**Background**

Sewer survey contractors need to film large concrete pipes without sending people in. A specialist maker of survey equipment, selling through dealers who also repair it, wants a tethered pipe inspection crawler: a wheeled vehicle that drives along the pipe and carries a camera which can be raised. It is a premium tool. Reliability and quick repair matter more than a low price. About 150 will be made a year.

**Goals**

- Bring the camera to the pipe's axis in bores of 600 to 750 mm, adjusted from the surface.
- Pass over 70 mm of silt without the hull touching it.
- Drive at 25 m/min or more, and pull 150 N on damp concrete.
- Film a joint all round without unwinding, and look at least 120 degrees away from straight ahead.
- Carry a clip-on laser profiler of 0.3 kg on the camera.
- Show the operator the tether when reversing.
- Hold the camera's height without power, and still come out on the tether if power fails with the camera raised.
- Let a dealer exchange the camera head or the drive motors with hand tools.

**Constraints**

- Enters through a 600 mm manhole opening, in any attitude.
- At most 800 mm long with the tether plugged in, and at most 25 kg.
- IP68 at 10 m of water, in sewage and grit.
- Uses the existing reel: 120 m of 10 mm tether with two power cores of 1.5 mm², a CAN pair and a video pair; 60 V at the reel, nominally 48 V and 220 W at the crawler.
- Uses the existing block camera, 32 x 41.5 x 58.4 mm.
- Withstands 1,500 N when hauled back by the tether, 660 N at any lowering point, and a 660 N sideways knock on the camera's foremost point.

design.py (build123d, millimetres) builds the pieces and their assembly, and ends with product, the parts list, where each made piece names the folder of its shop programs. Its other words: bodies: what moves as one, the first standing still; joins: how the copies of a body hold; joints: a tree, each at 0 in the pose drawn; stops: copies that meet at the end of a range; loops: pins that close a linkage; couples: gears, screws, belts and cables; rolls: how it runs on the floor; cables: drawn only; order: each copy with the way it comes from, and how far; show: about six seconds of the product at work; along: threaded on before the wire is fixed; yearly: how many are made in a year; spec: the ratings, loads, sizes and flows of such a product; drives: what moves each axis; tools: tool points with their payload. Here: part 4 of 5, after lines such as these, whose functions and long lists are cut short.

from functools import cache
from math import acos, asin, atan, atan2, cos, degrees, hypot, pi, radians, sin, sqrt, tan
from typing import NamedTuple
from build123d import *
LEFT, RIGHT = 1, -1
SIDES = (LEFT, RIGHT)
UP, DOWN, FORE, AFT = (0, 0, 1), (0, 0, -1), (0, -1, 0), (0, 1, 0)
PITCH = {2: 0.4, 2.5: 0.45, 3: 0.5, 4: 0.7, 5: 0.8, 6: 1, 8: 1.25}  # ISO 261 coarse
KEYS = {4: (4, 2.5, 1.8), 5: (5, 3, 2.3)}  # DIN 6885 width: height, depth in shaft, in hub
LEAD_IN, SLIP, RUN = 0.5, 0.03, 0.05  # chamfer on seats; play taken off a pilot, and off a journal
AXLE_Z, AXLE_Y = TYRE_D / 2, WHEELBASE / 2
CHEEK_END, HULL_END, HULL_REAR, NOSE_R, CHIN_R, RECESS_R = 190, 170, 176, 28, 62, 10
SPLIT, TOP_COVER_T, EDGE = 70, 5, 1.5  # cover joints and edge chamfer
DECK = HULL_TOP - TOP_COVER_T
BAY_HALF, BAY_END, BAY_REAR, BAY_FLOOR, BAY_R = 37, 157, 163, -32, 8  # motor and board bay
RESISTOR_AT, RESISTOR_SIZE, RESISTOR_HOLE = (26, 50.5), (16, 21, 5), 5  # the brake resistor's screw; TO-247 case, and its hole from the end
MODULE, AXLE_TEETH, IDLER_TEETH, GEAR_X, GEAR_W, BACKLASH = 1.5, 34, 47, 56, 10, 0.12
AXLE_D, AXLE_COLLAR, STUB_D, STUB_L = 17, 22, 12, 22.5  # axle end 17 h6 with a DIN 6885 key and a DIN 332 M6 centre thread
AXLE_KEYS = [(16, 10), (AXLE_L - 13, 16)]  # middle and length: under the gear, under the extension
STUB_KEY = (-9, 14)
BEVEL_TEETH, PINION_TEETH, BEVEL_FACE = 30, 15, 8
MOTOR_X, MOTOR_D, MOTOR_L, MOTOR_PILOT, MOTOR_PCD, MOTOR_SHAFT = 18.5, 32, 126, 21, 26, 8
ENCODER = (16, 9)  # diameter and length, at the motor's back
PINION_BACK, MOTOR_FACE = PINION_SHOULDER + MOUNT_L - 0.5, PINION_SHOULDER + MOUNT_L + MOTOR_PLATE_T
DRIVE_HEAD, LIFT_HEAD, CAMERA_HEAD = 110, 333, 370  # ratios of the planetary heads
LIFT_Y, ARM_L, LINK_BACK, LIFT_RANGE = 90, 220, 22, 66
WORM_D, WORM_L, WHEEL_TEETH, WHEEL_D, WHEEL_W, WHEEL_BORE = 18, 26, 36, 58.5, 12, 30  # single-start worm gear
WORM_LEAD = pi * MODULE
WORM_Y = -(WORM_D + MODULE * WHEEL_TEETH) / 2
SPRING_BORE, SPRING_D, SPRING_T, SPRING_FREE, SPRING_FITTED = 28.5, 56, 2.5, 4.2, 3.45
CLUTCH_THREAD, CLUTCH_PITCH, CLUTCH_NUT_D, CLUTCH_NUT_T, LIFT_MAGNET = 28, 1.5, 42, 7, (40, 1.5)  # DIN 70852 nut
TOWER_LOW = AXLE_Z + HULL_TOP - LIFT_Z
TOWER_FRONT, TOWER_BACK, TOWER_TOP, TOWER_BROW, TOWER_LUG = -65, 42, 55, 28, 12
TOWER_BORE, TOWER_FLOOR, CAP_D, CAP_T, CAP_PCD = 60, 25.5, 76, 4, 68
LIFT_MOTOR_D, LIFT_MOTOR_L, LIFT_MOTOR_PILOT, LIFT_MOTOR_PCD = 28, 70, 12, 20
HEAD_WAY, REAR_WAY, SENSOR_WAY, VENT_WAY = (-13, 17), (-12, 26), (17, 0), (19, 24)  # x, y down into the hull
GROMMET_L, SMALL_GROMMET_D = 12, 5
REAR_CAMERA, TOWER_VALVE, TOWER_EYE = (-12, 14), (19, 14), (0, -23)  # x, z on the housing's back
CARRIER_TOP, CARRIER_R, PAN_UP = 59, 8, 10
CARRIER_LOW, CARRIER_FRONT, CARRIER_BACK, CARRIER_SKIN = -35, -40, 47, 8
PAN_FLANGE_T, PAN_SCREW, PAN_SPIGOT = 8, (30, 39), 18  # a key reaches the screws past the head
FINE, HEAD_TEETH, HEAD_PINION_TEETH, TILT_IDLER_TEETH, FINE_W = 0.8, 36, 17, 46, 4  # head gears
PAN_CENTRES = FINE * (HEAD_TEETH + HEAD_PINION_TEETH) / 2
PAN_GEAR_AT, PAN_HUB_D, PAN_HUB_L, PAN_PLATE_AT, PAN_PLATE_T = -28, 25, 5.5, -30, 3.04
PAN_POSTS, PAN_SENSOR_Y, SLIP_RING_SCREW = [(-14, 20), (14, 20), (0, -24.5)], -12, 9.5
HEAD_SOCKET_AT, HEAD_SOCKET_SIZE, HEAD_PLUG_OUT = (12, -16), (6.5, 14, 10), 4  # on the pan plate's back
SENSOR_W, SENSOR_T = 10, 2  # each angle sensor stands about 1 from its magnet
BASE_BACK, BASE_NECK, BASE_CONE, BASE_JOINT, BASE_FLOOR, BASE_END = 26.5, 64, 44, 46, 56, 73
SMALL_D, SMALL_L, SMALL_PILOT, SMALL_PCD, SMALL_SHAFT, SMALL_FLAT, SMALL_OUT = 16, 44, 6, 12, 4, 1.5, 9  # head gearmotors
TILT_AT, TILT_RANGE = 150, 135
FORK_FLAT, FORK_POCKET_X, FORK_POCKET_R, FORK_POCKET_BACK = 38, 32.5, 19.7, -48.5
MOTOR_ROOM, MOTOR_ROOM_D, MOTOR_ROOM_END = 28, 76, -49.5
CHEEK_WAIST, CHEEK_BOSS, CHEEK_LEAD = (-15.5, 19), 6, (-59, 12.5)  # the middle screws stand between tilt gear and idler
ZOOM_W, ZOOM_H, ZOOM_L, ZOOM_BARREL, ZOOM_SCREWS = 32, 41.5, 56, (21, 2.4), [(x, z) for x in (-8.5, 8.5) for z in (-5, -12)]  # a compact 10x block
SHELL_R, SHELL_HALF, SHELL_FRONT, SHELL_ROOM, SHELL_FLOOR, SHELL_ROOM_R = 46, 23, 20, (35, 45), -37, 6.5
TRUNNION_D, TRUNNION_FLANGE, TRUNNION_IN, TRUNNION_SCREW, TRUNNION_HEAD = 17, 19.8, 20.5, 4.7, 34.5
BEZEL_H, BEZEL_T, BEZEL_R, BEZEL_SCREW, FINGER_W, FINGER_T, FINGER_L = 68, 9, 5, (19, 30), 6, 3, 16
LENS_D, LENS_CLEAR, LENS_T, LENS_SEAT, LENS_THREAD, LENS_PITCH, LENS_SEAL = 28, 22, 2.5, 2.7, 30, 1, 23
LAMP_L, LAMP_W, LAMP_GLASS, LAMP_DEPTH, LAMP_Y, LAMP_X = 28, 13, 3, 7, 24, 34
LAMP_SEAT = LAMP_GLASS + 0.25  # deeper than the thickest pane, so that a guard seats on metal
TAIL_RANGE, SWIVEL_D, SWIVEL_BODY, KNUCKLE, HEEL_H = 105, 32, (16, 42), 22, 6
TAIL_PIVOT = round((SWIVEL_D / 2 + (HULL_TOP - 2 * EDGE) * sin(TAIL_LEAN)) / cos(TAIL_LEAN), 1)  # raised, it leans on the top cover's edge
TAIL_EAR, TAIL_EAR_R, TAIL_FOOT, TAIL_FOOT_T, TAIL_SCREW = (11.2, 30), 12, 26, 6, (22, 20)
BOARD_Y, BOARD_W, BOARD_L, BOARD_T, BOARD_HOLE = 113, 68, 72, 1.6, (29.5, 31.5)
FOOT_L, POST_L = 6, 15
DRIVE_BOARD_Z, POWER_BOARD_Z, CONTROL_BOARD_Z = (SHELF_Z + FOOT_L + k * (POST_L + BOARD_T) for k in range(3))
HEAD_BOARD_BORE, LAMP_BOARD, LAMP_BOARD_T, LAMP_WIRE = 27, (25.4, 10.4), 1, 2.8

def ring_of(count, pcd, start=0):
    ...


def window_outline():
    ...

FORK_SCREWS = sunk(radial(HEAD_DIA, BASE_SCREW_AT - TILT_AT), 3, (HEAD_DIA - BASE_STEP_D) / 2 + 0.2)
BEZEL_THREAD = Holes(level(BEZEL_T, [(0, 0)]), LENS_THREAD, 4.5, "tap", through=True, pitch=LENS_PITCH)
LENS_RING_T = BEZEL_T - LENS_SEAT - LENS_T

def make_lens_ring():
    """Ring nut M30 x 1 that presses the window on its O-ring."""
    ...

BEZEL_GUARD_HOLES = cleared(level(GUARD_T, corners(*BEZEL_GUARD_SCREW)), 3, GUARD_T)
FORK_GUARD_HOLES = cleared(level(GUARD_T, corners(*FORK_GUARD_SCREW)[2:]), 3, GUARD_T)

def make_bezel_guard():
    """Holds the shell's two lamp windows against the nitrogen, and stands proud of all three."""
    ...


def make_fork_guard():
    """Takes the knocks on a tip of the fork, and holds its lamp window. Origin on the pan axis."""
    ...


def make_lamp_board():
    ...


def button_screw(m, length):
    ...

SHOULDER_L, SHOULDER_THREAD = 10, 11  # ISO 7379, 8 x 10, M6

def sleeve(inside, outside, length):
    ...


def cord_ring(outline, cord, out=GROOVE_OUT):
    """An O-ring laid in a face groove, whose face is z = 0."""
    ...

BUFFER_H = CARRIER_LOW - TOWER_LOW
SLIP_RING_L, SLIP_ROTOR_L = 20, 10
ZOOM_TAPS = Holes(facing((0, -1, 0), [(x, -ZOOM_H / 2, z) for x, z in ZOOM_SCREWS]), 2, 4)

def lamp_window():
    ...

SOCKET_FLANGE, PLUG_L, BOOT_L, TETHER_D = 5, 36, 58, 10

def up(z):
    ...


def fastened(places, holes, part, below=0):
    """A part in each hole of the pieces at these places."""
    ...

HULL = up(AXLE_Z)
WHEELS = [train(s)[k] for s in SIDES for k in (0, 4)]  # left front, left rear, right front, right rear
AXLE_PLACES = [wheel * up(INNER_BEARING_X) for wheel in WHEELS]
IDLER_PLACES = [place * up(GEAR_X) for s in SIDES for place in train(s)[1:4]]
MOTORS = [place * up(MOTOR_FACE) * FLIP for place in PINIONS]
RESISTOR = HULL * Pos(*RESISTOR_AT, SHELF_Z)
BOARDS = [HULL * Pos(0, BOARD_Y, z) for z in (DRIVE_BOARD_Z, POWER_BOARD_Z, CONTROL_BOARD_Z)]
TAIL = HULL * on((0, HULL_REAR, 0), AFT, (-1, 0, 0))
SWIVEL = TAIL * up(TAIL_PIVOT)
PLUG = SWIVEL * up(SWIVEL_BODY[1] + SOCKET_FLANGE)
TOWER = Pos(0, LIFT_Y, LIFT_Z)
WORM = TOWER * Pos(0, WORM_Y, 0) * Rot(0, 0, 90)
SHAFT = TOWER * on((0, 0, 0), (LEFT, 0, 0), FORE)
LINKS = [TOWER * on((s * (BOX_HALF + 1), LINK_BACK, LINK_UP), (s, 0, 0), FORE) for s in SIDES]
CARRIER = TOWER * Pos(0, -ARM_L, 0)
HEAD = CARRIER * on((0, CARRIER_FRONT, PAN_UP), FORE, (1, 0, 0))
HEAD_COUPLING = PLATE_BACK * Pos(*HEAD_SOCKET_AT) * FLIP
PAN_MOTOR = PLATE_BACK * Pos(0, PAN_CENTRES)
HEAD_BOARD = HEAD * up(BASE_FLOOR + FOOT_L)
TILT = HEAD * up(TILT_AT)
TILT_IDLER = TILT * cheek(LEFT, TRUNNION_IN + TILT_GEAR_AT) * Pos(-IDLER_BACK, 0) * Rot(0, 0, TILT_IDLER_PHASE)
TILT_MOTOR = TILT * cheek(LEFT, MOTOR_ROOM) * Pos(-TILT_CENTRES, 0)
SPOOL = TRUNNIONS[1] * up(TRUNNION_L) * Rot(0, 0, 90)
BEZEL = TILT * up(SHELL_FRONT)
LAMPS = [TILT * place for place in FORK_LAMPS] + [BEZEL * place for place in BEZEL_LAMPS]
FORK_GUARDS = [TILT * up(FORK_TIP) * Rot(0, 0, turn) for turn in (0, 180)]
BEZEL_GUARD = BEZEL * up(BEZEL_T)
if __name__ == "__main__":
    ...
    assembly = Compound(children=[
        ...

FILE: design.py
        BEZEL * up(LENS_SEAT + LENS_T) * make_lens_ring(),  # Lens ring-1
        *[place * up(-BEZEL_T) * sleeve(2, LAMP_WIRE - RUN, BEZEL_T - LAMP_DEPTH) for place in LAMPS],  # Lamp lead bush
        *[place * up(-LAMP_DEPTH) * make_lamp_board() for place in LAMPS],  # Lamp board
        *[place * up(-LAMP_SEAT) * lamp_window() for place in LAMPS],  # Lamp window
        *[place * up(-0.55) * cord_ring(window_outline, 1.5, 0.5) for place in LAMPS],  # Lamp O-ring
        *[place * make_fork_guard() for place in FORK_GUARDS],  # Fork guard
        BEZEL_GUARD * make_bezel_guard(),  # Bezel guard-1
        *fastened(FORK_GUARDS, FORK_GUARD_HOLES, button_screw(3, 8)),  # Guard screw
        *fastened([BEZEL_GUARD], BEZEL_GUARD_HOLES, button_screw(3, 8)),  # Guard screw
    ])


# ================================================================ the product
def at(place, x=0, y=0, z=0):
    return [round(v, 3) for v in (place * Pos(x, y, z)).position]


def toward(place, way):
    return [round(v, 4) for v in ((place * Pos(*way)).position - place.position).normalized()]


def some(name, first=1, last=None):
    return [f"{name}-{k}" for k in range(first, (last or first) + 1)]


def nth(name, k, each=1):
    """The k-th lot (from 0) of so many copies."""
    return some(name, k * each + 1, (k + 1) * each)


def ones(*names, k=0):
    return [f"{name}-{k + 1}" for name in names]


def made(material, finish, **more):
    return {"material": material, "finish": finish, **more}


def bought(name, finish="stainless steel", **more):
    return {"bought": name, "finish": finish, **more}


def rubber(name, **more):
    return bought(name, "black rubber", material="rubber NBR", **more)


def thread(male, d, pitch, start, end):
    return {"male": male, "d": d, "pitch": pitch, "from": list(start), "to": list(end)}


def motor_threads(m, pcd, count, start=0):
    return [thread(False, m, PITCH[m], (x, y, 0), (x, y, -2 * m - 0.7)) for x, y in ring_of(count, pcd, start)]


def spacer(length):
    return bought(f"hexagon spacer M3 x {length}, male and female", "nickel", material="brass C360",
                  threads=[thread(True, 3, 0.5, (0, 0, 0), (0, 0, -6)), thread(False, 3, 0.5, (0, 0, length), (0, 0, max(length - 6.5, 0.7)))])


def parallel_key(width, length, material="steel C45"):
    return bought(f"parallel key DIN 6885 A {width} x {KEYS[width][0]} x {length}", "steel", material=material)


def polymer(name):
    return bought(name, "dark grey plastic", material="acetal (POM)")


ALUMINIUM, STAINLESS, GEAR_STEEL = "aluminium 6061-T6", "stainless steel 303", "case-hardening steel 16MnCr5"
BRIGHT = "polished aluminium"
DRIVE_MOTOR = f"DC gear motor 48 V 73 W 10700 rpm, planetary {DRIVE_HEAD}:1, with encoder"
LIFT_MOTOR = f"DC gear motor 12 V 15 W 10600 rpm, planetary {LIFT_HEAD}:1"
HEAD_MOTOR = f"DC gear motor 12 V 3 W 7000 rpm, planetary {CAMERA_HEAD}:1, with slip clutch"
SLIP_RING, REAR_CAMERA_UNIT = "capsule slip ring 12.5 mm, 12 ways, 2 A", "rear-view camera with LED lamp, 12 V 3 W, IP68, with O-ring"
WORM_BEARING, HEAD_CONNECTOR = "angular-contact ball bearing 7000 A, 10 x 26 x 8", "plug and socket, 12 ways, keyed and latched, 3 A"
TETHER_PLUG = "tether plug, 6 contacts, keyed, 60 V 10 A, IP68, potted, with cable anchor and bend relief"

MADE = {
    "Chassis": made(ALUMINIUM, BRIGHT), "Side cover": made(ALUMINIUM, BRIGHT), "Top cover": made(ALUMINIUM, BRIGHT),
    "Cross member": made(STAINLESS, "polished stainless steel"), "Motor mount": made(ALUMINIUM, "aluminium"), "Motor plate": made(ALUMINIUM, "aluminium"),
    "Drive axle": made("stainless steel 420", "stainless steel"), "Rear axle": made("stainless steel 420", "stainless steel"),
    "Axle gear": made(GEAR_STEEL, "blackened steel"), "Idler gear": made(GEAR_STEEL, "blackened steel"), "Idler pin": made(STAINLESS, "stainless steel"),
    "Seal carrier": made(STAINLESS, "stainless steel"), "Hub extension": made(ALUMINIUM, BRIGHT), "Rim half": made(ALUMINIUM, "aluminium"),
    "Tail bracket": made(ALUMINIUM, "aluminium"), "Tail pin": made("phosphor bronze", "bronze"), "Tail swivel": made(STAINLESS, "stainless steel"),
    "Lift housing": made(ALUMINIUM, BRIGHT), "Lift cap": made(ALUMINIUM, BRIGHT), "Motor flange": made(ALUMINIUM, "aluminium"),
    "Worm": made("alloy steel 42CrMo4", "steel"),
    "Lift shaft": made(STAINLESS, "stainless steel"), "Carrier pin": made(STAINLESS, "stainless steel"), "Arm spacer": made(ALUMINIUM, BRIGHT),
    "Lift arm": made(ALUMINIUM, BRIGHT), "Arm cover": made("aluminium 5052-H32", BRIGHT), "Lift link": made("stainless steel 304", "polished stainless steel"),
    "Head carrier": made(ALUMINIUM, BRIGHT), "Pan housing": made(ALUMINIUM, BRIGHT), "Pan plate": made("aluminium 5052-H32", "aluminium"),
    "Pan shaft": made(STAINLESS, "stainless steel"), "Pan gear": made("brass C360", "brass"), "Head pinion": made(STAINLESS, "stainless steel"),
    "Head base": made(ALUMINIUM, BRIGHT), "Head fork": made(ALUMINIUM, BRIGHT), "Cheek cover": made(ALUMINIUM, BRIGHT),
    "Tilt idler": made("brass C360", "brass"), "Tilt gear": made(STAINLESS, "stainless steel"), "Tilt trunnion": made(STAINLESS, "stainless steel"),
    "Tilt shell": made(ALUMINIUM, BRIGHT), "Fork guard": made("stainless steel 304", "stainless steel"), "Bezel guard": made("stainless steel 304", "stainless steel"),
    "Lamp bezel": made(ALUMINIUM, BRIGHT, threads=[thread(False, LENS_THREAD, LENS_PITCH, (0, 0, BEZEL_T), (0, 0, BEZEL_T - BEZEL_THREAD.depth))]),
    "Lens ring": made(STAINLESS, "stainless steel", threads=[thread(True, LENS_THREAD, LENS_PITCH, (0, 0, 0), (0, 0, LENS_RING_T))]),
    "Power board": made("FR4", "green plastic"), "Drive board": made("FR4", "green plastic"), "Control board": made("FR4", "green plastic"),
    "Head board": made("FR4", "green plastic"), "Lamp board": made("FR4", "white plastic"),
    "Clutch plate": made("alloy steel 42CrMo4", "steel"), "Lead spool": made("PA12", "white plastic"),
}
STANDARD = {
    "Side cover screw": "ISO10642 M4x20", "Top cover screw": "ISO10642 M4x12", "Cross member screw": "ISO4762 M5x35", "Eye nut": "ISO4032 M8",
    "Mount screw": "ISO4762 M5x55", "Mount dowel": "ISO2338 3x10", "Motor plate screw": "ISO4762 M4x12", "Retainer screw": "ISO4762 M4x8",
    "Drive motor screw": "ISO10642 M3x10", "Seal carrier screw": "ISO4762 M3x8", "Resistor screw": "ISO4762 M3x10",
    "Hub screw": "ISO4762 M6x20", "Rim screw": "ISO4762 M5x20", "Board screw": "ISO4762 M3x6", "Tail screw": "ISO4762 M5x12",
    "Housing screw": "ISO4762 M5x12", "Cap screw": "ISO10642 M3x10", "Flange screw": "ISO4762 M3x20", "Lift motor screw": "ISO4762 M2.5x6",
    "Arm cover screw": "ISO7380 M3x8", "Pivot screw": "ISO4762 M4x12", "Pivot dowel": "ISO2338 3x10",
    "Lift stop": "ISO2338 6x16", "Pan housing screw": "ISO4762 M4x16", "Pan grub screw": "ISO4026 M3x4", "Pan plate screw": "ISO4762 M3x8",
    "Slip ring screw": "ISO4762 M2.5x5", "Head motor screw": "ISO4762 M2x5", "Pan shaft screw": "ISO10642 M3x10", "Pan dowel": "ISO2338 3x8", "Fork screw": "ISO10642 M3x10",
    "Cheek screw": "ISO10642 M3x8", "Tilt idler pin": "ISO2338 4x12", "Trunnion screw": "ISO4762 M2x12", "Trunnion dowel": "ISO2338 2.5x6", "Tilt stop": "ISO2338 3x8",
    "Bezel screw": "ISO4762 M2.5x12", "Zoom screw": "ISO4762 M2x6", "Guard screw": "ISO7380 M3x8", "Tilt magnet": "MAGNET 3x2", "Bevel clip": "DIN6799 10",
    **{f"{where} bearing {ring}": f"BEARING {size}" for ring in ("inner", "outer")
       for where, size in (("Axle", 6003), ("Idler", 6000), ("Pinion front", 6902), ("Pinion rear", 6802), ("Pan rear", 6004), ("Pan front", 6005), ("Tilt", 6803))},
}
BOUGHT = {
    "Tyre": bought("ribbed tyre 200 x 50, foam-filled", "#4a4743 rubber", material="rubber NR", grams=520),
    "Drive motor": bought(DRIVE_MOTOR, "black paint", material="steel", grams=560, threads=motor_threads(3, MOTOR_PCD, 4)),
    "Drive motor shaft": bought(DRIVE_MOTOR, "steel", material="steel", grams=15),
    "Lift motor": bought(LIFT_MOTOR, "steel", material="steel", grams=190, threads=motor_threads(2.5, LIFT_MOTOR_PCD, 4, 45)),
    "Lift motor shaft": bought(LIFT_MOTOR, "steel", material="steel", grams=2),
    "Head motor": bought(HEAD_MOTOR, "steel", material="steel", grams=46, threads=motor_threads(2, SMALL_PCD, 2)),
    "Head motor shaft": bought(HEAD_MOTOR, "steel", material="steel", grams=2),
    "Bevel gear": bought(f"stock bevel gear, module {MODULE}, {BEVEL_TEETH} teeth, hardened", "blackened steel", material="steel C45"),
    "Bevel pinion": bought(f"stock bevel pinion, module {MODULE}, {PINION_TEETH} teeth, hardened, hub ground to 15 m5, D bore 8 x 7", "blackened steel", material="steel C45"),
    "Pinion spacer": bought("bearing spacer ring 15 x 18 x 5", "steel", material="steel C45"),
    "Retainer washer": bought("large washer ISO 7093 M4", material="stainless steel 304"),
    "Idler circlip": bought("circlip DIN 472 26 x 1.2", "blackened steel", material="spring steel", flexible=True),
    "Pan bore circlip": bought("circlip DIN 472 42 x 1.75", "blackened steel", material="spring steel", flexible=True),
    "Pan shaft circlip": bought("circlip DIN 471 20 x 1.2", "blackened steel", material="spring steel", flexible=True),
    "Gear shim": bought("shim DIN 988 17 x 24 x 1", "steel", material="steel C45"),
    "Worm wheel": bought(f"throated worm wheel, module {MODULE}, {WHEEL_TEETH} teeth, for a right-hand worm of {WORM_D}, plain bore {WHEEL_BORE} H7", "bronze",
                         material="phosphor bronze"),
    "Clutch spring": bought(f"disc spring DIN 2093 {SPRING_D} x {SPRING_BORE} x {SPRING_T}, free height {SPRING_FREE}, 5.9 kN at {SPRING_FITTED}", "blackened steel",
                            material="spring steel"),
    "Clutch nut": bought("slotted round nut DIN 70852 M28 x 1.5, stainless", material="stainless steel 304",
                         threads=[thread(False, CLUTCH_THREAD, CLUTCH_PITCH, (0, 0, 0), (0, 0, CLUTCH_NUT_T))]),
    **{f"Worm bearing {ring}": bought(WORM_BEARING, "steel", material="bearing steel 100Cr6") for ring in ("inner", "outer")},
    "Worm shim": bought("shim DIN 988 19 x 26 x 0.5, picked to take out the end play", "steel", material="steel C45"),
    "Brake resistor": bought("thick-film resistor, insulated TO-247 case, 33 ohm, 100 W", "black plastic", material="PPS-GF40", grams=5),
    "Bevel key": parallel_key(4, STUB_KEY[1]), "Gear key": parallel_key(5, AXLE_KEYS[0][1]), "Hub key": parallel_key(5, AXLE_KEYS[1][1], "stainless steel 316"),
    "Lip seal": rubber("shaft seal 17 x 30 x 7, pressure type"), "Pan lip seal": rubber("shaft seal 25 x 47 x 7, pressure type"), "Buffer": rubber(f"FOOT 12x{BUFFER_H:g}"),
    "Side cover O-ring": rubber("O-ring 265 x 2"), "Top cover O-ring": rubber("O-ring 248 x 2"), "Housing O-ring": rubber("O-ring 98 x 2"),
    "Cheek O-ring": rubber("O-ring 76 x 1.5"), "Bezel O-ring": rubber("O-ring 54 x 1.5"), "Eye O-ring": rubber("ORING 13x1.5"),
    "Seal carrier O-ring": rubber("ORING 30x1.5"), "Spigot O-ring": rubber("ORING 57.5x1.5"), "Pivot O-ring": rubber("ORING 21.5x2"),
    "Bush O-ring": rubber("ORING 28x1.5"), "Tail O-ring": rubber("ORING 10x1.5"), "Tail pin O-ring": rubber("ORING 13.5x1.5"),
    "Shaft O-ring": rubber("ORING 26x1.5"), "Base O-ring": rubber("ORING 79.5x1.5"), "Trunnion O-ring": rubber("ORING 14.5x1.5"),
    "Trunnion end ring": rubber("ORING 13.5x1.5"), "Lens O-ring": rubber("ORING 23x1.5"), "Lamp O-ring": rubber("O-ring 22 x 1.5"),
    "Head lead grommet": rubber("cable grommet sleeve 4 x 8"), "Small grommet": rubber("cable grommet sleeve 2 x 5"),
    "Pivot lead seal": rubber("cable sealing sleeve 4 x 8"), "Blanking plug": rubber("blanking plug 8"),
    "Pivot bush": polymer("flanged polymer plain bearing 25 x 28 x 11"), "Link bush": polymer("flanged polymer plain bearing 8 x 10 x 7.5"),
    "Lamp lead bush": bought("cable liner tube 2 x 2.8", "white plastic", material="PA6"),
    "Trunnion liner": bought("cable liner tube 3.2 x 3.8", "white plastic", material="PA6"),
    "Tail pin liner": bought("cable liner tube 8.5 x 10", "white plastic", material="PA6"), "Tail way liner": rubber("cable grommet sleeve 5 x 7"),
    "Trunnion wiper": bought("self-adhesive wiper washer 17.6 x 30 x 0.4", "white plastic", material="PA6"),
    "Link washer": polymer("polymer thrust washer 8 x 15 x 0.5"),
    "Link screw": bought("shoulder screw ISO 7379 8 x 10, M6, stainless", material="stainless steel 304", threads=[thread(True, 6, 1, (0, 0, 0), (0, 0, -SHOULDER_THREAD))]),
    "Board foot": spacer(FOOT_L), "Board post": spacer(POST_L), "Pan post": spacer(-PAN_PLATE_AT - PAN_SPIGOT),
    "Lowering eye": bought("eye bolt DIN 580 M8, stainless", material="stainless steel 316", threads=[thread(True, 8, 1.25, (0, 0, 0), (0, 0, -13))]),
    "Fill valve": bought("nitrogen fill valve M8 x 1 with sealing washer and cap", material="stainless steel 316", threads=[thread(True, 8, 1, (0, 0, 0), (0, 0, -8))]),
    "Tether socket": bought("bulkhead socket, 6 contacts, keyed, 60 V 10 A, IP68, with O-ring", material="stainless steel 316", grams=60,
                            threads=[thread(True, 20, 1.5, (0, 0, 0), (0, 0, -10)), thread(True, 24, 1.5, (0, 0, SOCKET_FLANGE), (0, 0, SOCKET_FLANGE + 12))]),
    "Tether plug": bought(TETHER_PLUG, material="stainless steel 316", grams=110, threads=[thread(False, 24, 1.5, (0, 0, 0.5), (0, 0, 12))]),
    "Tether boot": bought(TETHER_PLUG, "black rubber", material="TPU"),
    "Head socket": bought(HEAD_CONNECTOR, "white plastic", material="PA6"), "Head plug": bought(HEAD_CONNECTOR, "white plastic", material="PA6"),
    "Slip ring": bought(SLIP_RING, "black plastic", material="PBT-GF30", grams=8), "Slip ring rotor": bought(SLIP_RING, "black plastic", material="PBT-GF30", grams=2),
    "Rear camera": bought(REAR_CAMERA_UNIT, "black anodised aluminium", material=ALUMINIUM, grams=45, threads=[thread(True, 16, 1.5, (0, 0, 0), (0, 0, -10))]),
    "Rear camera glass": bought(REAR_CAMERA_UNIT, "clear", material="glass"),
    "Zoom module": bought("block camera 1080p, 10x optical zoom, 32 x 41.5 x 58.4, 12 V 3 W", "dark grey plastic", material="PC", grams=77,
                          threads=[thread(False, 2, 0.4, (x, y, z), (x, y + ZOOM_TAPS.depth, z)) for (x, y, z), _ in ZOOM_TAPS.at]),
    "Angle sensor": bought("magnetic angle sensor module 3.3 V", "green plastic", material="FR4", grams=1),
    "Lift magnet ring": bought("ring magnet 28 x 40 x 1.5, bonded neodymium, magnetised across its diameter", "dark grey plastic", material="ferrite", grams=6),
    "Pan magnet ring": bought("ring magnet 17 x 24 x 1, magnetised across its diameter", "dark grey plastic", material="ferrite", grams=1),
    "Lens window": bought("sapphire window 28 x 2.5", "clear", material="glass"),
    "Lamp window": bought("toughened glass window 28 x 13 x 3", "clear", material="glass"),
}

SIDE_NAMES = ("left", "right")
WHEEL_JOINTS = ["left drive", "left rear wheel", "right drive", "right rear wheel"]
WHEEL_BODIES = ["left front", "left rear", "right front", "right rear"]
AXLE_COPIES = ["Drive axle-1", "Rear axle-1", "Drive axle-2", "Rear axle-2"]
LAMP_PARTS = ("Lamp lead bush", "Lamp board", "Lamp window", "Lamp O-ring")
IDLER_NAMES = [f"{name} idler {k}" for name in SIDE_NAMES for k in (1, 2, 3)]


def wheel_body(k):
    copies = [AXLE_COPIES[k], *ones("Axle gear", "Gear shim", "Gear key", "Hub extension", "Hub key", "Hub screw", "Tyre", k=k),
              *nth("Axle bearing inner", k, 2), *nth("Rim half", k, 2), *nth("Rim screw", k, 5)]
    return copies + (ones("Bevel gear", "Bevel key", "Bevel clip", k=k // 2) if k % 2 == 0 else [])


def lamps(k, parts=LAMP_PARTS):
    """The pair in the fork (0) or in the bezel (1)."""
    return [copy for name in parts for copy in nth(name, k, 2)]


BODIES = {
    "frame": ["Chassis-1"],
    **{name: wheel_body(k) for k, name in enumerate(WHEEL_BODIES)},
    **{name: ones("Idler gear", "Idler bearing outer", "Idler circlip", k=k) for k, name in enumerate(IDLER_NAMES)},
    **{f"{name} pinion": ones("Drive motor shaft", "Bevel pinion", "Pinion spacer", "Pinion front bearing inner", "Pinion rear bearing inner", k=k)
       for k, name in enumerate(SIDE_NAMES)},
    "tail": ones("Tail swivel", "Tether socket", "Tether plug", "Tether boot"),
    "worm": [*ones("Worm", "Lift motor shaft"), *some("Worm bearing inner", 1, 2)],
    "arms": [*ones("Lift shaft", "Worm wheel", "Clutch plate", "Clutch spring", "Clutch nut", "Lift magnet ring", "Blanking plug"), *some("Pivot lead seal", 1, 2),
             *some("Lift arm", 1, 2), *some("Arm cover", 1, 2), *some("Arm cover screw", 1, 14), *some("Carrier pin", 1, 2), *some("Arm spacer", 1, 4),
             *some("Pivot O-ring", 1, 4), *some("Pivot screw", 1, 16), *some("Pivot dowel", 1, 8)],
    **{f"{name} link": [*ones("Lift link", "Link bush", "Link washer", k=k), *ones("Link bush", "Link washer", k=k + 2)] for k, name in enumerate(SIDE_NAMES)},
    "carrier": [*ones("Head carrier", "Pan housing", "Pan plate", "Slip ring", "Head motor", "Head socket", "Head plug"),
                *ones("Spigot O-ring", "Angle sensor", "Fill valve", k=1),
                *ones("Pan rear bearing outer", "Pan front bearing outer", "Pan bore circlip"), *some("Pan lip seal", 1, 2), *some("Pivot bush", 3, 4), *some("Bush O-ring", 3, 4),
                *some("Link screw", 3, 4), *some("Lift stop", 1, 2), *some("Buffer", 1, 2), *some("Pan housing screw", 1, 4),
                *some("Pan post", 1, 3), *some("Pan plate screw", 1, 3), *some("Slip ring screw", 1, 2), *some("Head motor screw", 1, 2)],
    "pan pinion": ones("Head motor shaft", "Head pinion"),
    "fork": [*ones("Pan shaft", "Pan gear", "Pan grub screw", "Pan magnet ring", "Slip ring rotor", "Head base", "Pan dowel", "Shaft O-ring", "Base O-ring",
                   "Pan rear bearing inner", "Pan front bearing inner", "Pan shaft circlip", "Head board", "Head fork", "Tilt idler pin"),
             *some("Tilt stop", 1, 2), "Head motor-2", "Angle sensor-3", *some("Pan shaft screw", 1, 6),
             *some("Board foot", 5, 7), *some("Board screw", 5, 7), *some("Fork screw", 1, 4), *some("Cheek cover", 1, 2), *some("Cheek O-ring", 1, 2),
             *some("Cheek screw", 1, 12), *some("Head motor screw", 3, 4), *some("Tilt bearing outer", 1, 2), *lamps(0),
             *some("Fork guard", 1, 2), *some("Guard screw", 1, 4)],
    "tilt pinion": ones("Head motor shaft", "Head pinion", k=1),
    "tilt idler": ["Tilt idler-1"],
    "camera": [*ones("Tilt shell", "Tilt gear", "Tilt trunnion", "Trunnion liner", "Lead spool", "Tilt magnet", "Lamp bezel", "Bezel O-ring", "Zoom module",
                     "Lens O-ring", "Lens window", "Lens ring"), *some("Trunnion screw", 1, 8), *some("Trunnion dowel", 1, 2),
               *some("Trunnion O-ring", 1, 2), *some("Trunnion end ring", 1, 2), *some("Tilt bearing inner", 1, 2),
               *some("Bezel screw", 1, 4), *some("Zoom screw", 1, 4), *some("Trunnion wiper", 1, 2), *lamps(1), "Bezel guard-1", *some("Guard screw", 5, 8)],
}


def joined(how, *pairs):
    """Each pair: some copies, and the one that they are joined to."""
    return [[copy, host, how] for copies, host in pairs for copy in copies]


JOINS = [
    *joined("press",
            (some("Idler pin", 1, 6), "Chassis-1"),
            (some("Mount dowel", 1, 2) + some("Pinion front bearing outer", 1, 2), "Motor mount-1"),
            *[(ones("Pinion front bearing inner", "Pinion rear bearing inner", k=k), f"Bevel pinion-{k + 1}") for k in range(2)],
            *[(nth("Tail pin", k), f"Tail bracket-{k + 1}") for k in range(2)],
            # the pressed inner rings on axles, pan shaft and worm have js5 seats: a light push fit, drawn at the nominal size
            *[(nth("Axle bearing inner", k, 2), AXLE_COPIES[k]) for k in range(4)],
            *[(nth("Idler bearing outer", k), f"Idler gear-{k + 1}") for k in range(6)],
            *[(nth("Lip seal", k, 2), f"Seal carrier-{k + 1}") for k in range(4)],
            (["Pan front bearing outer-1", *some("Pan lip seal", 1, 2)], "Pan housing-1"), (["Pan dowel-1"], "Head base-1"),
            (["Trunnion dowel-1"], "Tilt gear-1"), (["Trunnion dowel-2"], "Tilt trunnion-1"),
            *[(nth("Link bush", k), f"Lift link-{k % 2 + 1}") for k in range(4)],
            *[(nth("Pivot dowel", k, 2), host) for k, host in enumerate(("Lift shaft-1", "Lift shaft-1", "Carrier pin-1", "Carrier pin-2"))],
            (["Pivot bush-1", "Worm bearing outer-1"], "Lift housing-1"), (["Pivot bush-2"], "Lift cap-1"),
            (some("Pivot bush", 3, 4) + some("Lift stop", 1, 2), "Head carrier-1"), (["Pan rear bearing inner-1"], "Pan shaft-1"),
            (["Worm bearing inner-2"], "Worm-1"),
            (some("Tilt bearing outer", 1, 2) + some("Tilt stop", 1, 2) + ["Tilt idler pin-1"], "Head fork-1"),
            (["Pivot lead seal-1"], "Lift shaft-1"), (["Pivot lead seal-2"], "Carrier pin-2"),
            (["Blanking plug-1"], "Carrier pin-1"), (["Head lead grommet-1", *some("Small grommet", 1, 2)], "Lift housing-1")),
    *joined("clamp", *[(nth("Rim half", k, 2), f"Tyre-{k + 1}") for k in range(4)]),
    *joined("glue",
            *[(nth("Head pinion", k), f"Head motor shaft-{k + 1}") for k in range(2)],
            (["Angle sensor-1"], "Lift housing-1"), (["Angle sensor-2", "Head socket-1"], "Pan plate-1"), (["Angle sensor-3"], "Cheek cover-1"),
            (["Lift magnet ring-1"], "Clutch nut-1"), (["Pan magnet ring-1"], "Pan gear-1"), (["Tilt magnet-1"], "Tilt gear-1"),
            (some("Trunnion wiper", 1, 2), "Tilt shell-1"), (["Trunnion liner-1"], "Tilt trunnion-1"),
            *[(nth(liner, k), f"{host}-{k + 1}") for k in range(2) for liner, host in (("Tail pin liner", "Tail pin"), ("Tail way liner", "Tail bracket"))],
            (["Slip ring rotor-1"], "Pan shaft-1"), (["Lead spool-1"], "Tilt trunnion-1"),  # by soft silicone, which gives, and lets go for service
            (some("Buffer", 1, 2), "Head carrier-1"),
            (lamps(0, LAMP_PARTS[:2]), "Head fork-1"), (lamps(1, LAMP_PARTS[:2]), "Lamp bezel-1")),  # the boards with heat-conducting adhesive
]


def hinge(name, base, moves, place, axis, span=None, **more):
    return {"name": name, "type": "hinge", "on": base, "moves": moves, "at": at(place), "axis": list(axis), **({"range": span} if span else {}), **more}


ACROSS, RAISE = (1, 0, 0), (-1, 0, 0)
JOINTS = [
    *[hinge(name, "frame", body, place, ACROSS) for name, body, place in zip(WHEEL_JOINTS, WHEEL_BODIES, AXLE_PLACES)],
    *[hinge(name, "frame", name, place, ACROSS) for name, place in zip(IDLER_NAMES, IDLER_PLACES)],
    *[hinge(f"{name} motor", "frame", f"{name} pinion", place, AFT) for name, place in zip(SIDE_NAMES, MOTORS)],
    hinge("lift", "frame", "arms", TOWER, RAISE, [0, LIFT_RANGE]),
    hinge("lift motor", "frame", "worm", WORM, UP),
    hinge("carrier pivot", "arms", "carrier", CARRIER, ACROSS, [0, LIFT_RANGE]),
    *[hinge(f"{name} link pivot", "frame", f"{name} link", place, RAISE, [0, LIFT_RANGE]) for name, place in zip(SIDE_NAMES, LINKS)],
    hinge("pan", "carrier", "fork", HEAD, FORE),
    hinge("pan motor", "carrier", "pan pinion", PAN_MOTOR, FORE),
    hinge("tilt", "fork", "camera", TILT, RAISE, [-TILT_RANGE, TILT_RANGE]),
    hinge("tilt idler", "fork", "tilt idler", TILT_IDLER, RAISE),
    hinge("tilt motor", "fork", "tilt pinion", TILT_MOTOR, RAISE),
    hinge("tail swing", "frame", "tail", SWIVEL, ACROSS, [0, TAIL_RANGE], holds_by="hand"),  # the tether's pull swings it, and it falls back
]


def geared(follows, drive, ratio, follower, driver):
    return {"follows": follows, "drive": drive, "ratio": ratio, "between": [follower, driver]}

def drive_train(k):
    joints = [WHEEL_JOINTS[2 * k], *IDLER_NAMES[3 * k:3 * k + 3], WHEEL_JOINTS[2 * k + 1]]
    gears = [f"Axle gear-{2 * k + 1}", *nth("Idler gear", k, 3), f"Axle gear-{2 * k + 2}"]
    teeth = [AXLE_TEETH, *[IDLER_TEETH] * 3, AXLE_TEETH]
    return [geared(f"{SIDE_NAMES[k]} motor", joints[0], -SIDES[k] * BEVEL_TEETH / PINION_TEETH, f"Bevel pinion-{k + 1}", f"Bevel gear-{k + 1}"),
            *[geared(joints[i + 1], joints[i], -teeth[i] / teeth[i + 1], gears[i + 1], gears[i]) for i in range(4)]]


COUPLES = [
    *drive_train(0), *drive_train(1),
    geared("lift motor", "lift", -WHEEL_TEETH, "Worm-1", "Worm wheel-1"),
    geared("pan motor", "pan", -HEAD_TEETH / HEAD_PINION_TEETH, "Head pinion-1", "Pan gear-1"),
    geared("tilt idler", "tilt", -HEAD_TEETH / TILT_IDLER_TEETH, "Tilt idler-1", "Tilt gear-1"),
    geared("tilt motor", "tilt idler", -TILT_IDLER_TEETH / HEAD_PINION_TEETH, "Head pinion-2", "Tilt idler-1"),
]


# ---------------------------------------------------------------- order of assembly
# Every screw and nut goes in with medium thread locker; gears, worm and seals are greased; last, hull and head are filled with nitrogen to 1 bar.
# The leads are threaded and plugged in before each cover closes, and have no steps here
def put(copies, way=None, travel=40, **more):
    copies = [copies] if isinstance(copies, str) else copies
    return {"put": copies, **({"from": list(way), "travel": travel} if way else {}), **more}


def built(name, way, travel, *steps, **more):
    """A group that is built aside, and then put in."""
    return [{"group": name, "steps": [s for step in steps for s in (step if isinstance(step, list) else [step])]}, put("@" + name, way, travel, **more)]


def bearing(where, k):
    return ones(f"{where} bearing outer", f"{where} bearing inner", k=k)


def out(k):
    return (SIDES[k], 0, 0)


def inward(k):
    return (-SIDES[k], 0, 0)


def seal_carrier_steps(k, way):
    back = [-v for v in way]
    return [*built(f"seal carrier {k + 1}", way, 60, put(nth("Seal carrier", k)), put(f"Lip seal-{2 * k + 1}", way), put(f"Lip seal-{2 * k + 2}", way),
                   put(nth("Seal carrier O-ring", k), back)),
            put(nth("Seal carrier screw", k, 4), way)]


def axle_steps(k):
    """Both bearings are pressed on at the bench, by their inner rings; the finished axle then slides into the chassis."""
    s, key_way = k // 2, toward(WHEELS[k], (1, 0, 0))
    steps = built(f"{WHEEL_BODIES[k]} axle", out(s), 70, put(AXLE_COPIES[k]), put(bearing("Axle", 2 * k + 1), out(s), 60),
                  put(nth("Gear key", k), key_way, 20), put(nth("Axle gear", k), inward(s), 60), put(nth("Gear shim", k), inward(s), 60),
                  put(bearing("Axle", 2 * k), inward(s), 60), [put(nth("Bevel key", s), key_way, 20)] if k % 2 == 0 else [])
    if k % 2 == 0:
        steps += [put(nth("Bevel gear", s), path=[[-SIDES[s] * (STUB_L + 1), 0, 0], [0, 0, 80]]), put(nth("Bevel clip", s), UP, 60)]
    return steps


def gear_case_steps(s):
    steps = []
    for k in range(3 * s, 3 * s + 3):
        steps += built(IDLER_NAMES[k], out(s), 50, put(nth("Idler gear", k)), put(bearing("Idler", k), inward(s)), put(nth("Idler circlip", k), inward(s)),
                       put(nth("Idler pin", k), out(s)))
    return [*steps, put(nth("Side cover O-ring", s), out(s), 70), put(nth("Side cover", s), out(s), 70),
            put(nth("Side cover screw", s, 12), out(s)), *seal_carrier_steps(2 * s, out(s)), *seal_carrier_steps(2 * s + 1, out(s))]


def wheel_steps(k):
    s = k // 2
    return [put(nth("Hub key", k), toward(WHEELS[k], (1, 0, 0)), 20), put(nth("Hub extension", k), out(s), 60), put(nth("Hub screw", k), out(s), 80),
            *built(f"{WHEEL_BODIES[k]} wheel", out(s), 60, put(nth("Tyre", k)), put(f"Rim half-{2 * k + 1}", inward(s)), put(f"Rim half-{2 * k + 2}", out(s))),
            put(nth("Rim screw", k, 5), out(s), 50)]


def arm_steps(s):
    return [*built(f"{SIDE_NAMES[s]} link", out(s), 40, put(nth("Lift link", s)), put([f"Link bush-{s + 1}", f"Link bush-{s + 3}"], inward(s))),
            put([f"Link washer-{s + 1}", f"Link washer-{s + 3}"], out(s)), put([f"Link screw-{s + 1}", f"Link screw-{s + 3}"], out(s)),
            *built(f"{SIDE_NAMES[s]} carrier pin", out(s), 50, put(nth("Carrier pin", s)), put(f"Pivot O-ring-{s + 3}", inward(s)), put(nth("Pivot dowel", s + 2, 2), out(s)),
                   [] if s else put("Blanking plug-1", out(s))),
            put([f"Arm spacer-{s + 1}", f"Arm spacer-{s + 3}"], out(s)), put(nth("Lift arm", s), out(s)),
            put(nth("Pivot screw", s, 4) + nth("Pivot screw", s + 2, 4), out(s), 50), *([put(some("Pivot lead seal", 1, 2), out(s))] if s else []),
            put(nth("Arm cover", s), out(s)), put(nth("Arm cover screw", s, 7), out(s))]


def trunnion_steps(s):
    return [*built(f"{SIDE_NAMES[s]} trunnion", out(s), 40, put(("Tilt gear-1", "Tilt trunnion-1")[s]), put(nth("Trunnion O-ring", s), inward(s)),
                   put(nth("Trunnion dowel", s), inward(s)), put(("Tilt magnet-1", "Trunnion liner-1")[s], out(s))),
            put(nth("Trunnion screw", s, 4), out(s))]


def pinion_steps(s):
    return [*built(f"{SIDE_NAMES[s]} pinion", FORE, 40, put(nth("Bevel pinion", s)), put(bearing("Pinion front", s), AFT), put(nth("Pinion spacer", s), AFT),
                   put(bearing("Pinion rear", s), AFT)),
            put(nth("Retainer washer", s), UP), put(nth("Retainer screw", s), FORE)]


def ear_steps(s):
    return built(f"{SIDE_NAMES[s]} ear", out(s), 30, put(nth("Tail bracket", s)), put(nth("Tail O-ring", s), FORE), put(nth("Tail way liner", s), FORE),
                 built(f"{SIDE_NAMES[s]} tail pin", inward(s), 30, put(nth("Tail pin", s)), put(f"Tail pin O-ring-{2 * s + 1}", inward(s)),
                       put(f"Tail pin O-ring-{2 * s + 2}", out(s)), put(nth("Tail pin liner", s), out(s))))


MOTOR_STEPS = [*built(
    "drive unit", None, 0, put("Motor mount-1"), pinion_steps(0), pinion_steps(1), put(some("Mount dowel", 1, 2), AFT),
    built("drive motors", AFT, 40, put("Motor plate-1"),
          *[[put(ones("Drive motor", "Drive motor shaft", k=s), AFT), put(nth("Drive motor screw", s, 4), FORE)] for s in (0, 1)]),
    put(some("Motor plate screw", 1, 4), AFT, MOTOR_L + 15), path=[[0, 10, 0], [0, 0, 90]]), put(some("Mount screw", 1, 2), UP, 70)]
BOARD_STEPS = [
    put("Brake resistor-1", UP, 80), put("Resistor screw-1", UP, 80),
    put(some("Board foot", 1, 4), UP, 80), put("Drive board-1", UP, 80), put(some("Board post", 1, 4), UP, 80), put("Power board-1", UP, 60),
    put(some("Board post", 5, 8), UP, 60), put("Control board-1", UP), put(some("Board screw", 1, 4), UP)]
TAIL_STEPS = [*built("tail", AFT, 50, put("Tail swivel-1"), put("Tether socket-1", AFT), ear_steps(0), ear_steps(1)), put(some("Tail screw", 1, 4), AFT, 70)]
GEARBOX_STEPS = built(
    "lift gearbox", UP, 90, put("Lift housing-1"), put("Bush O-ring-1", out(0)), put("Pivot bush-1", out(0)), put("Angle sensor-1", out(1), 80),
    put(["Head lead grommet-1", *some("Small grommet", 1, 2)], DOWN), put("Worm shim-1", DOWN, 90), put(bearing("Worm", 0), DOWN, 90),
    built("lift shaft", out(1), 110, put("Lift shaft-1"), [put(copy, out(0), 70) for copy in ones("Worm wheel", "Clutch plate", "Clutch spring", "Clutch nut", "Lift magnet ring")],
          *[[put(nth("Pivot O-ring", s), out(s)), put(nth("Pivot dowel", s, 2), out(s))] for s in (0, 1)]),
    put(ones("Rear camera", "Rear camera glass"), AFT),
    built("lift cap", out(1), 50, put("Lift cap-1"), put("Spigot O-ring-1", inward(1)), put("Bush O-ring-2", out(1)), put("Pivot bush-2", out(1))), put(some("Cap screw", 1, 6), out(1)),
    built("worm", DOWN, 80, put("Worm-1"), put(bearing("Worm", 1), DOWN), lead=WORM_LEAD, at=at(WORM)),
    built("lift motor", DOWN, 40, put("Motor flange-1"), put(ones("Lift motor", "Lift motor shaft"), DOWN), put(some("Lift motor screw", 1, 4), UP)),
    put(some("Flange screw", 1, 3), DOWN, 90), put("Lowering eye-1", AFT), put("Fill valve-1", AFT), put("Housing O-ring-1", DOWN, 80),
    put("Top cover-1", DOWN, 80), put(some("Housing screw", 1, 4), DOWN, 80), put("Eye O-ring-1", UP), put("Lowering eye-2", UP), put("Eye nut-1", DOWN))
PAN_STEPS = [
    put("Pan housing-1"), put("Spigot O-ring-2", AFT),
    put(bearing("Pan rear", 0), FORE, 70), put("Pan bore circlip-1", FORE, 60), put(bearing("Pan front", 0), FORE), put("Pan lip seal-1", FORE), put("Pan lip seal-2", FORE),
    *built("head base", FORE, 100, put("Head base-1"), put("Pan dowel-1", FORE), put("Shaft O-ring-1", FORE), put("Pan shaft-1", FORE, 110), put(some("Pan shaft screw", 1, 6), FORE)),
    put("Pan shaft circlip-1", AFT), put("Pan gear-1", AFT), put("Pan grub screw-1", out(0), 50), put("Pan magnet ring-1", AFT), put(some("Pan post", 1, 3), AFT),
    *built("pan plate", AFT, 40, put("Pan plate-1"), put(ones("Head motor", "Head motor shaft"), AFT), put(some("Head motor screw", 1, 2), FORE),
           put("Head pinion-1", FORE), put("Angle sensor-2", FORE), put(ones("Slip ring", "Slip ring rotor"), AFT), put(some("Slip ring screw", 1, 2), AFT),
           put(ones("Head socket", "Head plug"), AFT)),
    put(some("Pan plate screw", 1, 3), AFT, 60)]
# The shell goes into the fork open and bare. Its lead is threaded once the trunnions are on, and is plugged to the bezel's group before that slides in.
CAMERA_STEPS = [
    *built("shell", FORE, 100, put("Tilt shell-1"), *[[put(nth(name, s), out(s)) for name in ("Trunnion end ring", "Trunnion wiper")] for s in (0, 1)]),
    *trunnion_steps(0), *trunnion_steps(1), put(some("Tilt stop", 1, 2), out(1)), put("Lead spool-1", out(1)), put("Bezel O-ring-1", FORE),
    *built("bezel", FORE, 80, put("Lamp bezel-1"), put("Zoom module-1", AFT), put(some("Zoom screw", 1, 4), DOWN), put("Lens O-ring-1", FORE),
           put("Lens window-1", FORE), put("Lens ring-1", FORE), [put(nth(name, 1, 2), FORE) for name in LAMP_PARTS]),
    put(some("Bezel screw", 1, 4), FORE), put("Bezel guard-1", FORE), put(some("Guard screw", 5, 8), FORE)]
FORK_STEPS = built(
    "fork", FORE, 40, put("Head fork-1"), [put(nth(name, 0, 2), FORE) for name in LAMP_PARTS], put(some("Fork guard", 1, 2), FORE), put(some("Guard screw", 1, 4), FORE),
    put(ones("Head motor", "Head motor shaft", k=1), path=[[-SMALL_OUT - 0.5, 0, 0], [0, 60, 0]]), put(some("Head motor screw", 3, 4), out(0)),
    put("Head pinion-2", out(0)), put("Tilt idler pin-1", out(0)), [put(bearing("Tilt", s), out(s)) for s in (0, 1)], CAMERA_STEPS,
    put("Tilt idler-1", out(0)), [put(nth("Cheek O-ring", s), out(s)) for s in (0, 1)],
    built("sensor cover", out(0), 30, put("Cheek cover-1"), put("Angle sensor-3", inward(0))), put("Cheek cover-2", out(1)),
    [put(nth("Cheek screw", s, 6), out(s)) for s in (0, 1)])
CARRIER_STEPS = built(
    "carrier", UP, 120, put("Head carrier-1"), [put(nth("Bush O-ring", s + 2), out(s)) for s in (0, 1)],
    [put(ones("Lift stop", k=s) + ones("Pivot bush", k=s + 2), out(s)) for s in (0, 1)], put("Fill valve-2", AFT), put(some("Buffer", 1, 2), DOWN))
HEAD_STEPS = built(
    "head", FORE, 100, PAN_STEPS, put(some("Board foot", 5, 7), FORE), put("Head board-1", FORE), put(some("Board screw", 5, 7), FORE),
    put("Base O-ring-1", FORE), FORK_STEPS, [put(f"Fork screw-{k + 1}", toward(TILT, way)) for k, (_, way) in enumerate(FORK_SCREWS.at)])
ORDER = [
    put("Chassis-1"), put("Cross member-1", FORE), *[put(nth("Cross member screw", s), out(s), 50) for s in (0, 1)],
    *[step for k in range(4) for step in axle_steps(k)], *MOTOR_STEPS, *gear_case_steps(0), *gear_case_steps(1), *BOARD_STEPS, *TAIL_STEPS,
    put("Top cover O-ring-1", UP), *GEARBOX_STEPS, put(some("Top cover screw", 1, 16), UP, 120), *CARRIER_STEPS, *arm_steps(0), *arm_steps(1),
    *HEAD_STEPS, put(some("Pan housing screw", 1, 4), FORE, 190),
    *[step for k in range(4) for step in wheel_steps(k)], put(ones("Tether plug", "Tether boot"), AFT),
]

# ---------------------------------------------------------------- cables
# Supply: the reel sends 60 V down 120 m of 1.5 mm2 cores (2.8 ohm), which leaves 47 V at full load; its stop button cuts that supply, and with it every drive.
# The CAN bus and the video pair, which the reel isolates, go from the tail socket straight to the control board.
# 48 V, 4.5 A (6.4 A at peak)  tail socket > two cores > power board (7 A fuse, 60 V clamp) > power link > drive board; all parts on it bear 100 V surges
# 12 V, 3.3 A (2.6 A in use, 3.1 A with all three small motors stalled)  40 W converter on the power board > bus link > control board > 2 A fuse > head lead
#                              > head plug > slip ring > head board (1.5 A)
# 3.3 V, 0.1 A                 a regulator on the control board, and one on the head board
# Drive motors: a 100 V MOSFET bridge each on the drive board, by the motor leads; the controller holds each to 48 V and 2.7 A, and brakes by shorting it.
# Their encoders reach the control board by the encoder leads. What they feed back, braking or hauled, a chopper on the power board sends from 64 V into the brake resistor.
# Lift motor: a DRV8871 on the control board, by its lead; its limit of 1 A keeps the stall torque to what the stops bear.
# Lift angle sensor and rear camera (0.5 A fuse): control board, by their leads.
# Pan motor and pan angle sensor: a DRV8871 (0.3 A) and an input on the control board, by the head lead and the head socket's leads.
# Tilt motor and tilt angle sensor: a DRV8871 (0.3 A) and an input on the head board, by their leads.
# Lamps: a 7.2 V, 2 A converter on the head board, and a dimming MOSFET for each pair; each lamp holds its own 0.3 A. The shell's, and the zoom module, by the camera lead.
# Pressure: a sensor on the control board for the hull's nitrogen, and one on the head board for the head's.
# Fine wires are 0.8 across; where they lie side by side as a ribbon, d is its thickness.
# Slack for service: the top cover lifts 150 with its four leads plugged in, the fork draws 100 off the head base, and the bezel 70 out of the shell.
# Each lead has a keyed plug, whose contacts go in after threading; it is drawn bare
X, Y, Z, NX, NY, NZ = (1, 0, 0), (0, 1, 0), (0, 0, 1), (-1, 0, 0), (0, -1, 0), (0, 0, -1)
FLOOR = up(0)


def run(body, place, *points):
    return [[body, at(place, *point), toward(place, way)] for point, way in points]


def cable(d, finish, *runs):
    return {"d": d, "finish": finish, "through": [point for part in runs for point in part]}


# Middles of the sockets on the boards, and the height of a lead above a board
EDGE_SOCKET, SOCKET_Z, TOP_SOCKET_Z = BOARD_L / 2 - 2, BOARD_T + 3, BOARD_T + 4
MOTOR_SOCKET_X, LIFT_SOCKET_X, BUS_LINK_X, INLET_X, POWER_LINK_X, SIGNAL_LINK_X, TAIL_SIGNAL_X = 19.5, -10, 4, 18.5, 7.5, -5, -19.5
VH_PITCH, VH_DEEP = 3.96, 8  # the power sockets' contacts
HEAD_SOCKET, REAR_SOCKET, LIFT_SENSOR_SOCKET = (-15, -23), (-15, -11), (16, -23)
RING_SOCKET, TILT_MOTOR_SOCKET, LEFT_CHEEK_SOCKET, RIGHT_CHEEK_SOCKET = (0, -22), (22, -4), (21, 9), (-21, 8)
MOTOR_END = MOTOR_FACE - AXLE_Y + MOTOR_L
LEAD_Z, LEAD_Y, LEAD_BEND, COVER_WAY = *CHEEK_LEAD, 3, FORK_FLAT + 0.85
LOOP_END, LOOP_HIGH, LOOP_LOW, LOOP_RISE = 0, 25, 19, 45  # the loops in the hull lie between the drive motors and the top cover's screw heads
SLACK_FROM, SLACK_TO, SHELL_LOOP = BASE_END - 1, BASE_END + 7, -22  # the turn of slack in the fork, and the loops in the shell
COIL_IN, COIL_OUT, COIL_FROM, COIL_TO, COIL_MIDDLE, RIBBON = 7.3, 15.8, 45, 750, 3.5, 0.85  # the camera lead on its spool: radii, degrees and height
PLATE_Y, COUPLING_Z = CARRIER_FRONT - PAN_PLATE_AT + PAN_PLATE_T, PAN_UP + HEAD_SOCKET_AT[1]  # in the carrier


def edge_socket(board, x, end, leaving, deep=0):
    """The mouth of a socket on a hull board's front (-1) or rear (1) edge, or contacts that lie deep in it."""
    return run("frame", BOARDS[board], ((x, end * (EDGE_SOCKET - deep), SOCKET_Z), (0, end if leaving else -end, 0)))


def board_link(first, second, x, end, bow, deep=0):
    middle = (at(BOARDS[second])[2] - at(BOARDS[first])[2]) / 2
    return (edge_socket(first, x, end, True, deep) + run("frame", BOARDS[first], ((x, end * (EDGE_SOCKET + bow), SOCKET_Z + middle), (0, 0, middle)))
            + edge_socket(second, x, end, False, deep))


def tail_core(s, y, board, x, deep=0):
    """From the tether socket along the hinge's axis, through the ear on side s and the hull's wall, to a board's rear edge."""
    way, turn = -s * TAIL_SCREW[0], 6.2
    return (run("tail", SWIVEL, ((-s * 1.2, y, SWIVEL_BODY[1] - 10), NZ), ((-s * 1.2, y, turn), NZ), ((-s * (1.2 + turn), y, 0), (-s, 0, 0)))
            + run("frame", TAIL, ((way + s * turn, y, TAIL_PIVOT), (-s, 0, 0)), ((way, y, TAIL_PIVOT - turn), NZ), ((way, y, BAY_REAR + 1 - HULL_REAR), NZ))
            + edge_socket(board, x, 1, False, deep))


def spiral(body, place, first, last, steps):
    """A coil about a place's z, from one (radius, degrees, height) to another."""
    change = [b - a for a, b in zip(first, last)]
    stations = [[a + by * k / steps for a, by in zip(first, change)] for k in range(steps + 1)]
    return [run(body, place * Rot(0, 0, angle), ((r, 0, z), (change[0], r * radians(change[1]), change[2])))[0] for r, angle, z in stations]


def service_loop(way, socket, lane, drop=LEAD_BEND):
    """Under its grommet a lead's jacket ends. Its cores run forward over a drive motor, side by side, and back to the control board."""
    (x, y), (u, v), edge = (way[0], LIFT_Y + way[1]), (socket[0], BOARD_Y + socket[1]), BOARD_Y - BOARD_L / 2 - 5
    turn, over = (LOOP_HIGH - LOOP_LOW) / 2, CONTROL_BOARD_Z + TOP_SOCKET_Z + LEAD_BEND
    return run("frame", HULL, ((x, y, DECK), NZ), ((x, y - drop, DECK - drop), NY), ((lane, edge, DECK - drop), NY), ((lane, LOOP_RISE, LOOP_HIGH), NY),
               ((lane, LOOP_END, LOOP_HIGH), NY), ((lane, LOOP_END - turn, LOOP_LOW + turn), NZ), ((lane, LOOP_END, LOOP_LOW), Y), ((lane, LOOP_RISE, LOOP_LOW), Y),
               ((lane, edge, over), Y), ((u, v - LEAD_BEND, over), Y), ((u, v, over - LEAD_BEND), NZ))


def slack_turn(socket, r):
    """From a socket on the head board, once round the fork's room."""
    start = degrees(atan2(socket[1], socket[0]))
    return run("fork", HEAD_BOARD, ((*socket, TOP_SOCKET_Z), Z)) + spiral("fork", HEAD, (r, start + 20, SLACK_FROM), (r, start + 330, SLACK_TO), 4)


def into_cheek(s, socket, r, y):
    """After its turn of slack, past the tilt motor and through the hole into a cheek."""
    x = MOTOR_ROOM - 1 - LEAD_BEND
    return slack_turn(socket, r) + run("fork", TILT, ((s * x, y, LEAD_Z - LEAD_BEND), Z), ((s * (x + LEAD_BEND), y, LEAD_Z), (s, 0, 0)), ((s * 31, y, LEAD_Z), (s, 0, 0)))


def camera_ribbon(k):
    """The inner (0) or outer (1) half of the camera lead: bonded at the cheek's waist, then two loose turns round the spool, and into its mouth."""
    x, by = -TRUNNION_HEAD - COIL_MIDDLE, k * RIBBON
    coil = spiral("fork", SPOOL, (COIL_OUT + by, COIL_TO, COIL_MIDDLE), (COIL_IN + by, COIL_FROM, COIL_MIDDLE), 12)
    return (into_cheek(RIGHT, RIGHT_CHEEK_SOCKET, 24 + k, LEAD_Y - 1 + by)
            + run("fork", TILT, ((x, LEAD_Y - 1 + by, LEAD_Z + 7), Z), ((x, 9.8 + by, CHEEK_WAIST[0] - 6), Z), ((x, 9.8 + by, CHEEK_WAIST[0]), Z)) + coil[:-1]
            + [["camera", *coil[-1][1:]]] + run("camera", SPOOL, ((3.2, 0.6 - by, COIL_MIDDLE), NX), ((0, 0.6 - by, COIL_MIDDLE - 3.2), NZ), ((0, 0.6 - by, 0), NZ)))


def past_camera(k, height, lane):
    """Wires that fan out from the trunnion, run up (1) or down (-1) the zoom module's side, and lie in a loop over or under it."""
    x, y = -(ZOOM_W + SHELL_ROOM[0]) / 4, ZOOM_H / 2 - 1.5
    corner = x + height - y
    back = corner + LEAD_BEND
    return run("camera", TILT, ((x - LEAD_BEND, 0, 0), X), ((x, k * LEAD_BEND, 0), (0, k, 0)), ((x, k * y, 0), (0, k, 0)), ((corner, k * height, 0), X),
               ((back, k * height, -LEAD_BEND), NZ), ((back, k * height, SHELL_LOOP), NZ), (((back + lane) / 2, k * height, SHELL_LOOP - (lane - back) / 2), X),
               ((lane, k * height, SHELL_LOOP), Z))


CABLES = [
    cable(TETHER_D, "yellow rubber", run("tail", PLUG, ((0, 0, PLUG_L + BOOT_L), Z)),
          run("frame", FLOOR, ((-55, 408, 112), NX), ((-112, 385, 102), (-1, -0.9, -0.1)), ((-152, 310, 118), (-0.1, -1, 0.7)), ((-134, 255, 166), (0.7, -0.55, 0.8)),
              ((-50, 215, 225), (1, -0.3, 0.35)), ((10, 198, 233), (1, -0.3, 0)), ((65, 172, 225), (1, -0.7, -0.3)), ((118, 100, 201), (0.55, -1, -0.3)),
              ((157, 25, 182), (0.6, -1, -0.3)), ((208, -50, 148), (0.5, -1, -0.55)), ((240, -140, 100), (0.15, -1, -0.65)), ((242, -175, 76), (-0.1, -1, -0.7)))),
    cable(TETHER_D + 6, "black rubber", run("frame", FLOOR, ((242, -175, 76), (-0.1, -1, -0.7)), ((210, -285, 14), (-0.3, -1, -0.3)))),
    cable(TETHER_D, "yellow rubber", run("frame", FLOOR, ((210, -285, 14), (-0.3, -1, -0.3)), ((190, -380, TETHER_D / 2), (-0.15, -1, 0)))),
    # the tail's two power cores on the left, to the outer contacts of a three-way plug, and its two twisted pairs on the right
    *[cable(2, "red plastic", tail_core(LEFT, 1.1 * k, 1, INLET_X + k * VH_PITCH, VH_DEEP)) for k in (1, -1)],
    *[cable(1.6, "blue plastic", tail_core(RIGHT, k, 2, TAIL_SIGNAL_X + 1.25 * k)) for k in (1, -1)],
    # power link, bus link and signal ribbon between the boards, and the brake resistor's lead
    *[cable(2, "red plastic", board_link(1, 0, POWER_LINK_X + k * VH_PITCH / 2, 1, 8.3, VH_DEEP)) for k in (1, -1)],
    cable(1.6, "grey plastic", board_link(1, 2, BUS_LINK_X, -1, 8.3)),
    cable(1, "grey plastic", board_link(2, 0, SIGNAL_LINK_X, 1, 12)),
    cable(1.4, "white plastic", run("frame", RESISTOR, ((0, RESISTOR_SIZE[1] - RESISTOR_HOLE, 2.5), Y), ((0, 21, 7.5), Z), ((MOTOR_SOCKET_X - RESISTOR_AT[0], 21, 22), Z)),
          edge_socket(1, MOTOR_SOCKET_X, -1, False)),
    # drive motor, encoder and lift motor leads
    *[cable(3, "red plastic", run("frame", HULL, ((s * MOTOR_X, MOTOR_END - ENCODER[1], -12), Y)), edge_socket(0, s * MOTOR_SOCKET_X, -1, False)) for s in SIDES],
    *[cable(2, "grey plastic", run("frame", HULL, ((s * MOTOR_X, MOTOR_END, 5), Y)), edge_socket(2, s * MOTOR_SOCKET_X, -1, False)) for s in SIDES],
    cable(1.2, "red plastic", run("frame", HULL * Pos(0, LIFT_Y + WORM_Y - LIFT_MOTOR_D / 2), ((0, 0.3, -20), NY), ((0, -3.7, -16), Z), ((0, -3.7, 17), Z), ((0, -7.7, 21), NY)),
          run("frame", HULL, ((0, LOOP_END, 21), NY), ((-8, LOOP_END - 8, 21), NX), ((-16, LOOP_END, 21), Y), ((-16, LIFT_Y + WORM_Y + 5, 21), Y)),
          edge_socket(2, LIFT_SOCKET_X, -1, False)),
    # lift angle sensor and rear camera, and the service loops of these and of the head lead
    cable(2, "grey plastic", run("frame", TOWER, ((TOWER_FLOOR - 1.8, 0, -23.3), NX), ((*SENSOR_WAY, -30), NZ), ((*SENSOR_WAY, TOWER_LOW - TOP_COVER_T), NZ))),
    cable(2, "black plastic", run("frame", TOWER, ((REAR_CAMERA[0], TOWER_BACK - 9.7, REAR_CAMERA[1]), NY), ((*REAR_WAY, 7.7), NZ), ((*REAR_WAY, TOWER_LOW - TOP_COVER_T), NZ))),
    cable(0.8, "grey plastic", service_loop(SENSOR_WAY, LIFT_SENSOR_SOCKET, 21)),
    cable(0.8, "black plastic", service_loop(REAR_WAY, REAR_SOCKET, -32, DECK - LOOP_HIGH)),
    cable(0.8, "black plastic", service_loop(HEAD_WAY, HEAD_SOCKET, -23)),
    # head lead, water-blocked: a loose coil round the lift shaft opens from radius 18 to 21 over the stroke, so that nothing twists between grommet and seal;
    # it passes the front pivot on its axis, and its loop in the carrier lets the head out to be unplugged
    cable(4, "black rubber", run("frame", TOWER, ((*HEAD_WAY, TOWER_LOW - TOP_COVER_T), Z), ((*HEAD_WAY, TOWER_LOW + GROMMET_L), Z)),
          spiral("frame", SHAFT, (HEAD_WAY[1], 180, HEAD_WAY[0]), (18, 360, HEAD_WAY[0]), 2),
          run("arms", SHAFT, ((0, 18.5, -16), (-1, 0, -0.14)), ((-19.5, 0, -19.5), NY), ((8.5, -23.9, -19.8), (1, 0, 0.18)), ((20.6, -11.6, -17.6), Y),
              ((8.5, 0.7, -19.8), (-1, 0, -0.18)), ((-1.6, 0.7, -31.9), NZ), ((0, 0, -43), NZ)),
          run("arms", TOWER, ((-55, 0, 0), NX), ((-69, -14, 0), NY), ((-69, 14 - ARM_L, 0), NY), ((-55, -ARM_L, 0), X), ((-25, -ARM_L, 0), X)),
          run("carrier", CARRIER, ((-12.5, 12.5, -1), Y), ((-12.5, 22, -2), (0, 1, -0.1)), ((0, 34.3, -4), (1, 0, -0.15)), ((HEAD_SOCKET_AT[0], 22, COUPLING_Z), NY)),
          run("carrier", HEAD_COUPLING, ((0, 0, HEAD_SOCKET_SIZE[2] + HEAD_PLUG_OUT), NZ))),
    # from the head socket to the slip ring, the pan motor and the pan angle sensor
    *[cable(d, "grey plastic", run("carrier", CARRIER, *points)) for d, points in (
        (2.7, (((13.5, -1, COUPLING_Z + 7), Z), ((14, 8, PAN_UP), (0.15, 1, 0)), ((17, 20, PAN_UP), Y), ((8.5, 28.5, PAN_UP), NX), ((0, 20, PAN_UP), NY),
               ((0, PLATE_Y + SLIP_RING_L, PAN_UP), NY))),
        (0.8, (((10, 1, COUPLING_Z + 7), Z), ((11, 5, 20), (0, 0.6, 1)), ((13, 27, 30), Y), ((SMALL_D / 2 - 0.5, 33, PAN_UP + PAN_CENTRES), NX))),
        (0.8, (((HEAD_SOCKET_AT[0] - 3.2, -2, PAN_UP + PAN_SENSOR_Y), NX), ((0, PLATE_Y - PAN_PLATE_T + SENSOR_T, PAN_UP + PAN_SENSOR_Y), NY))))],
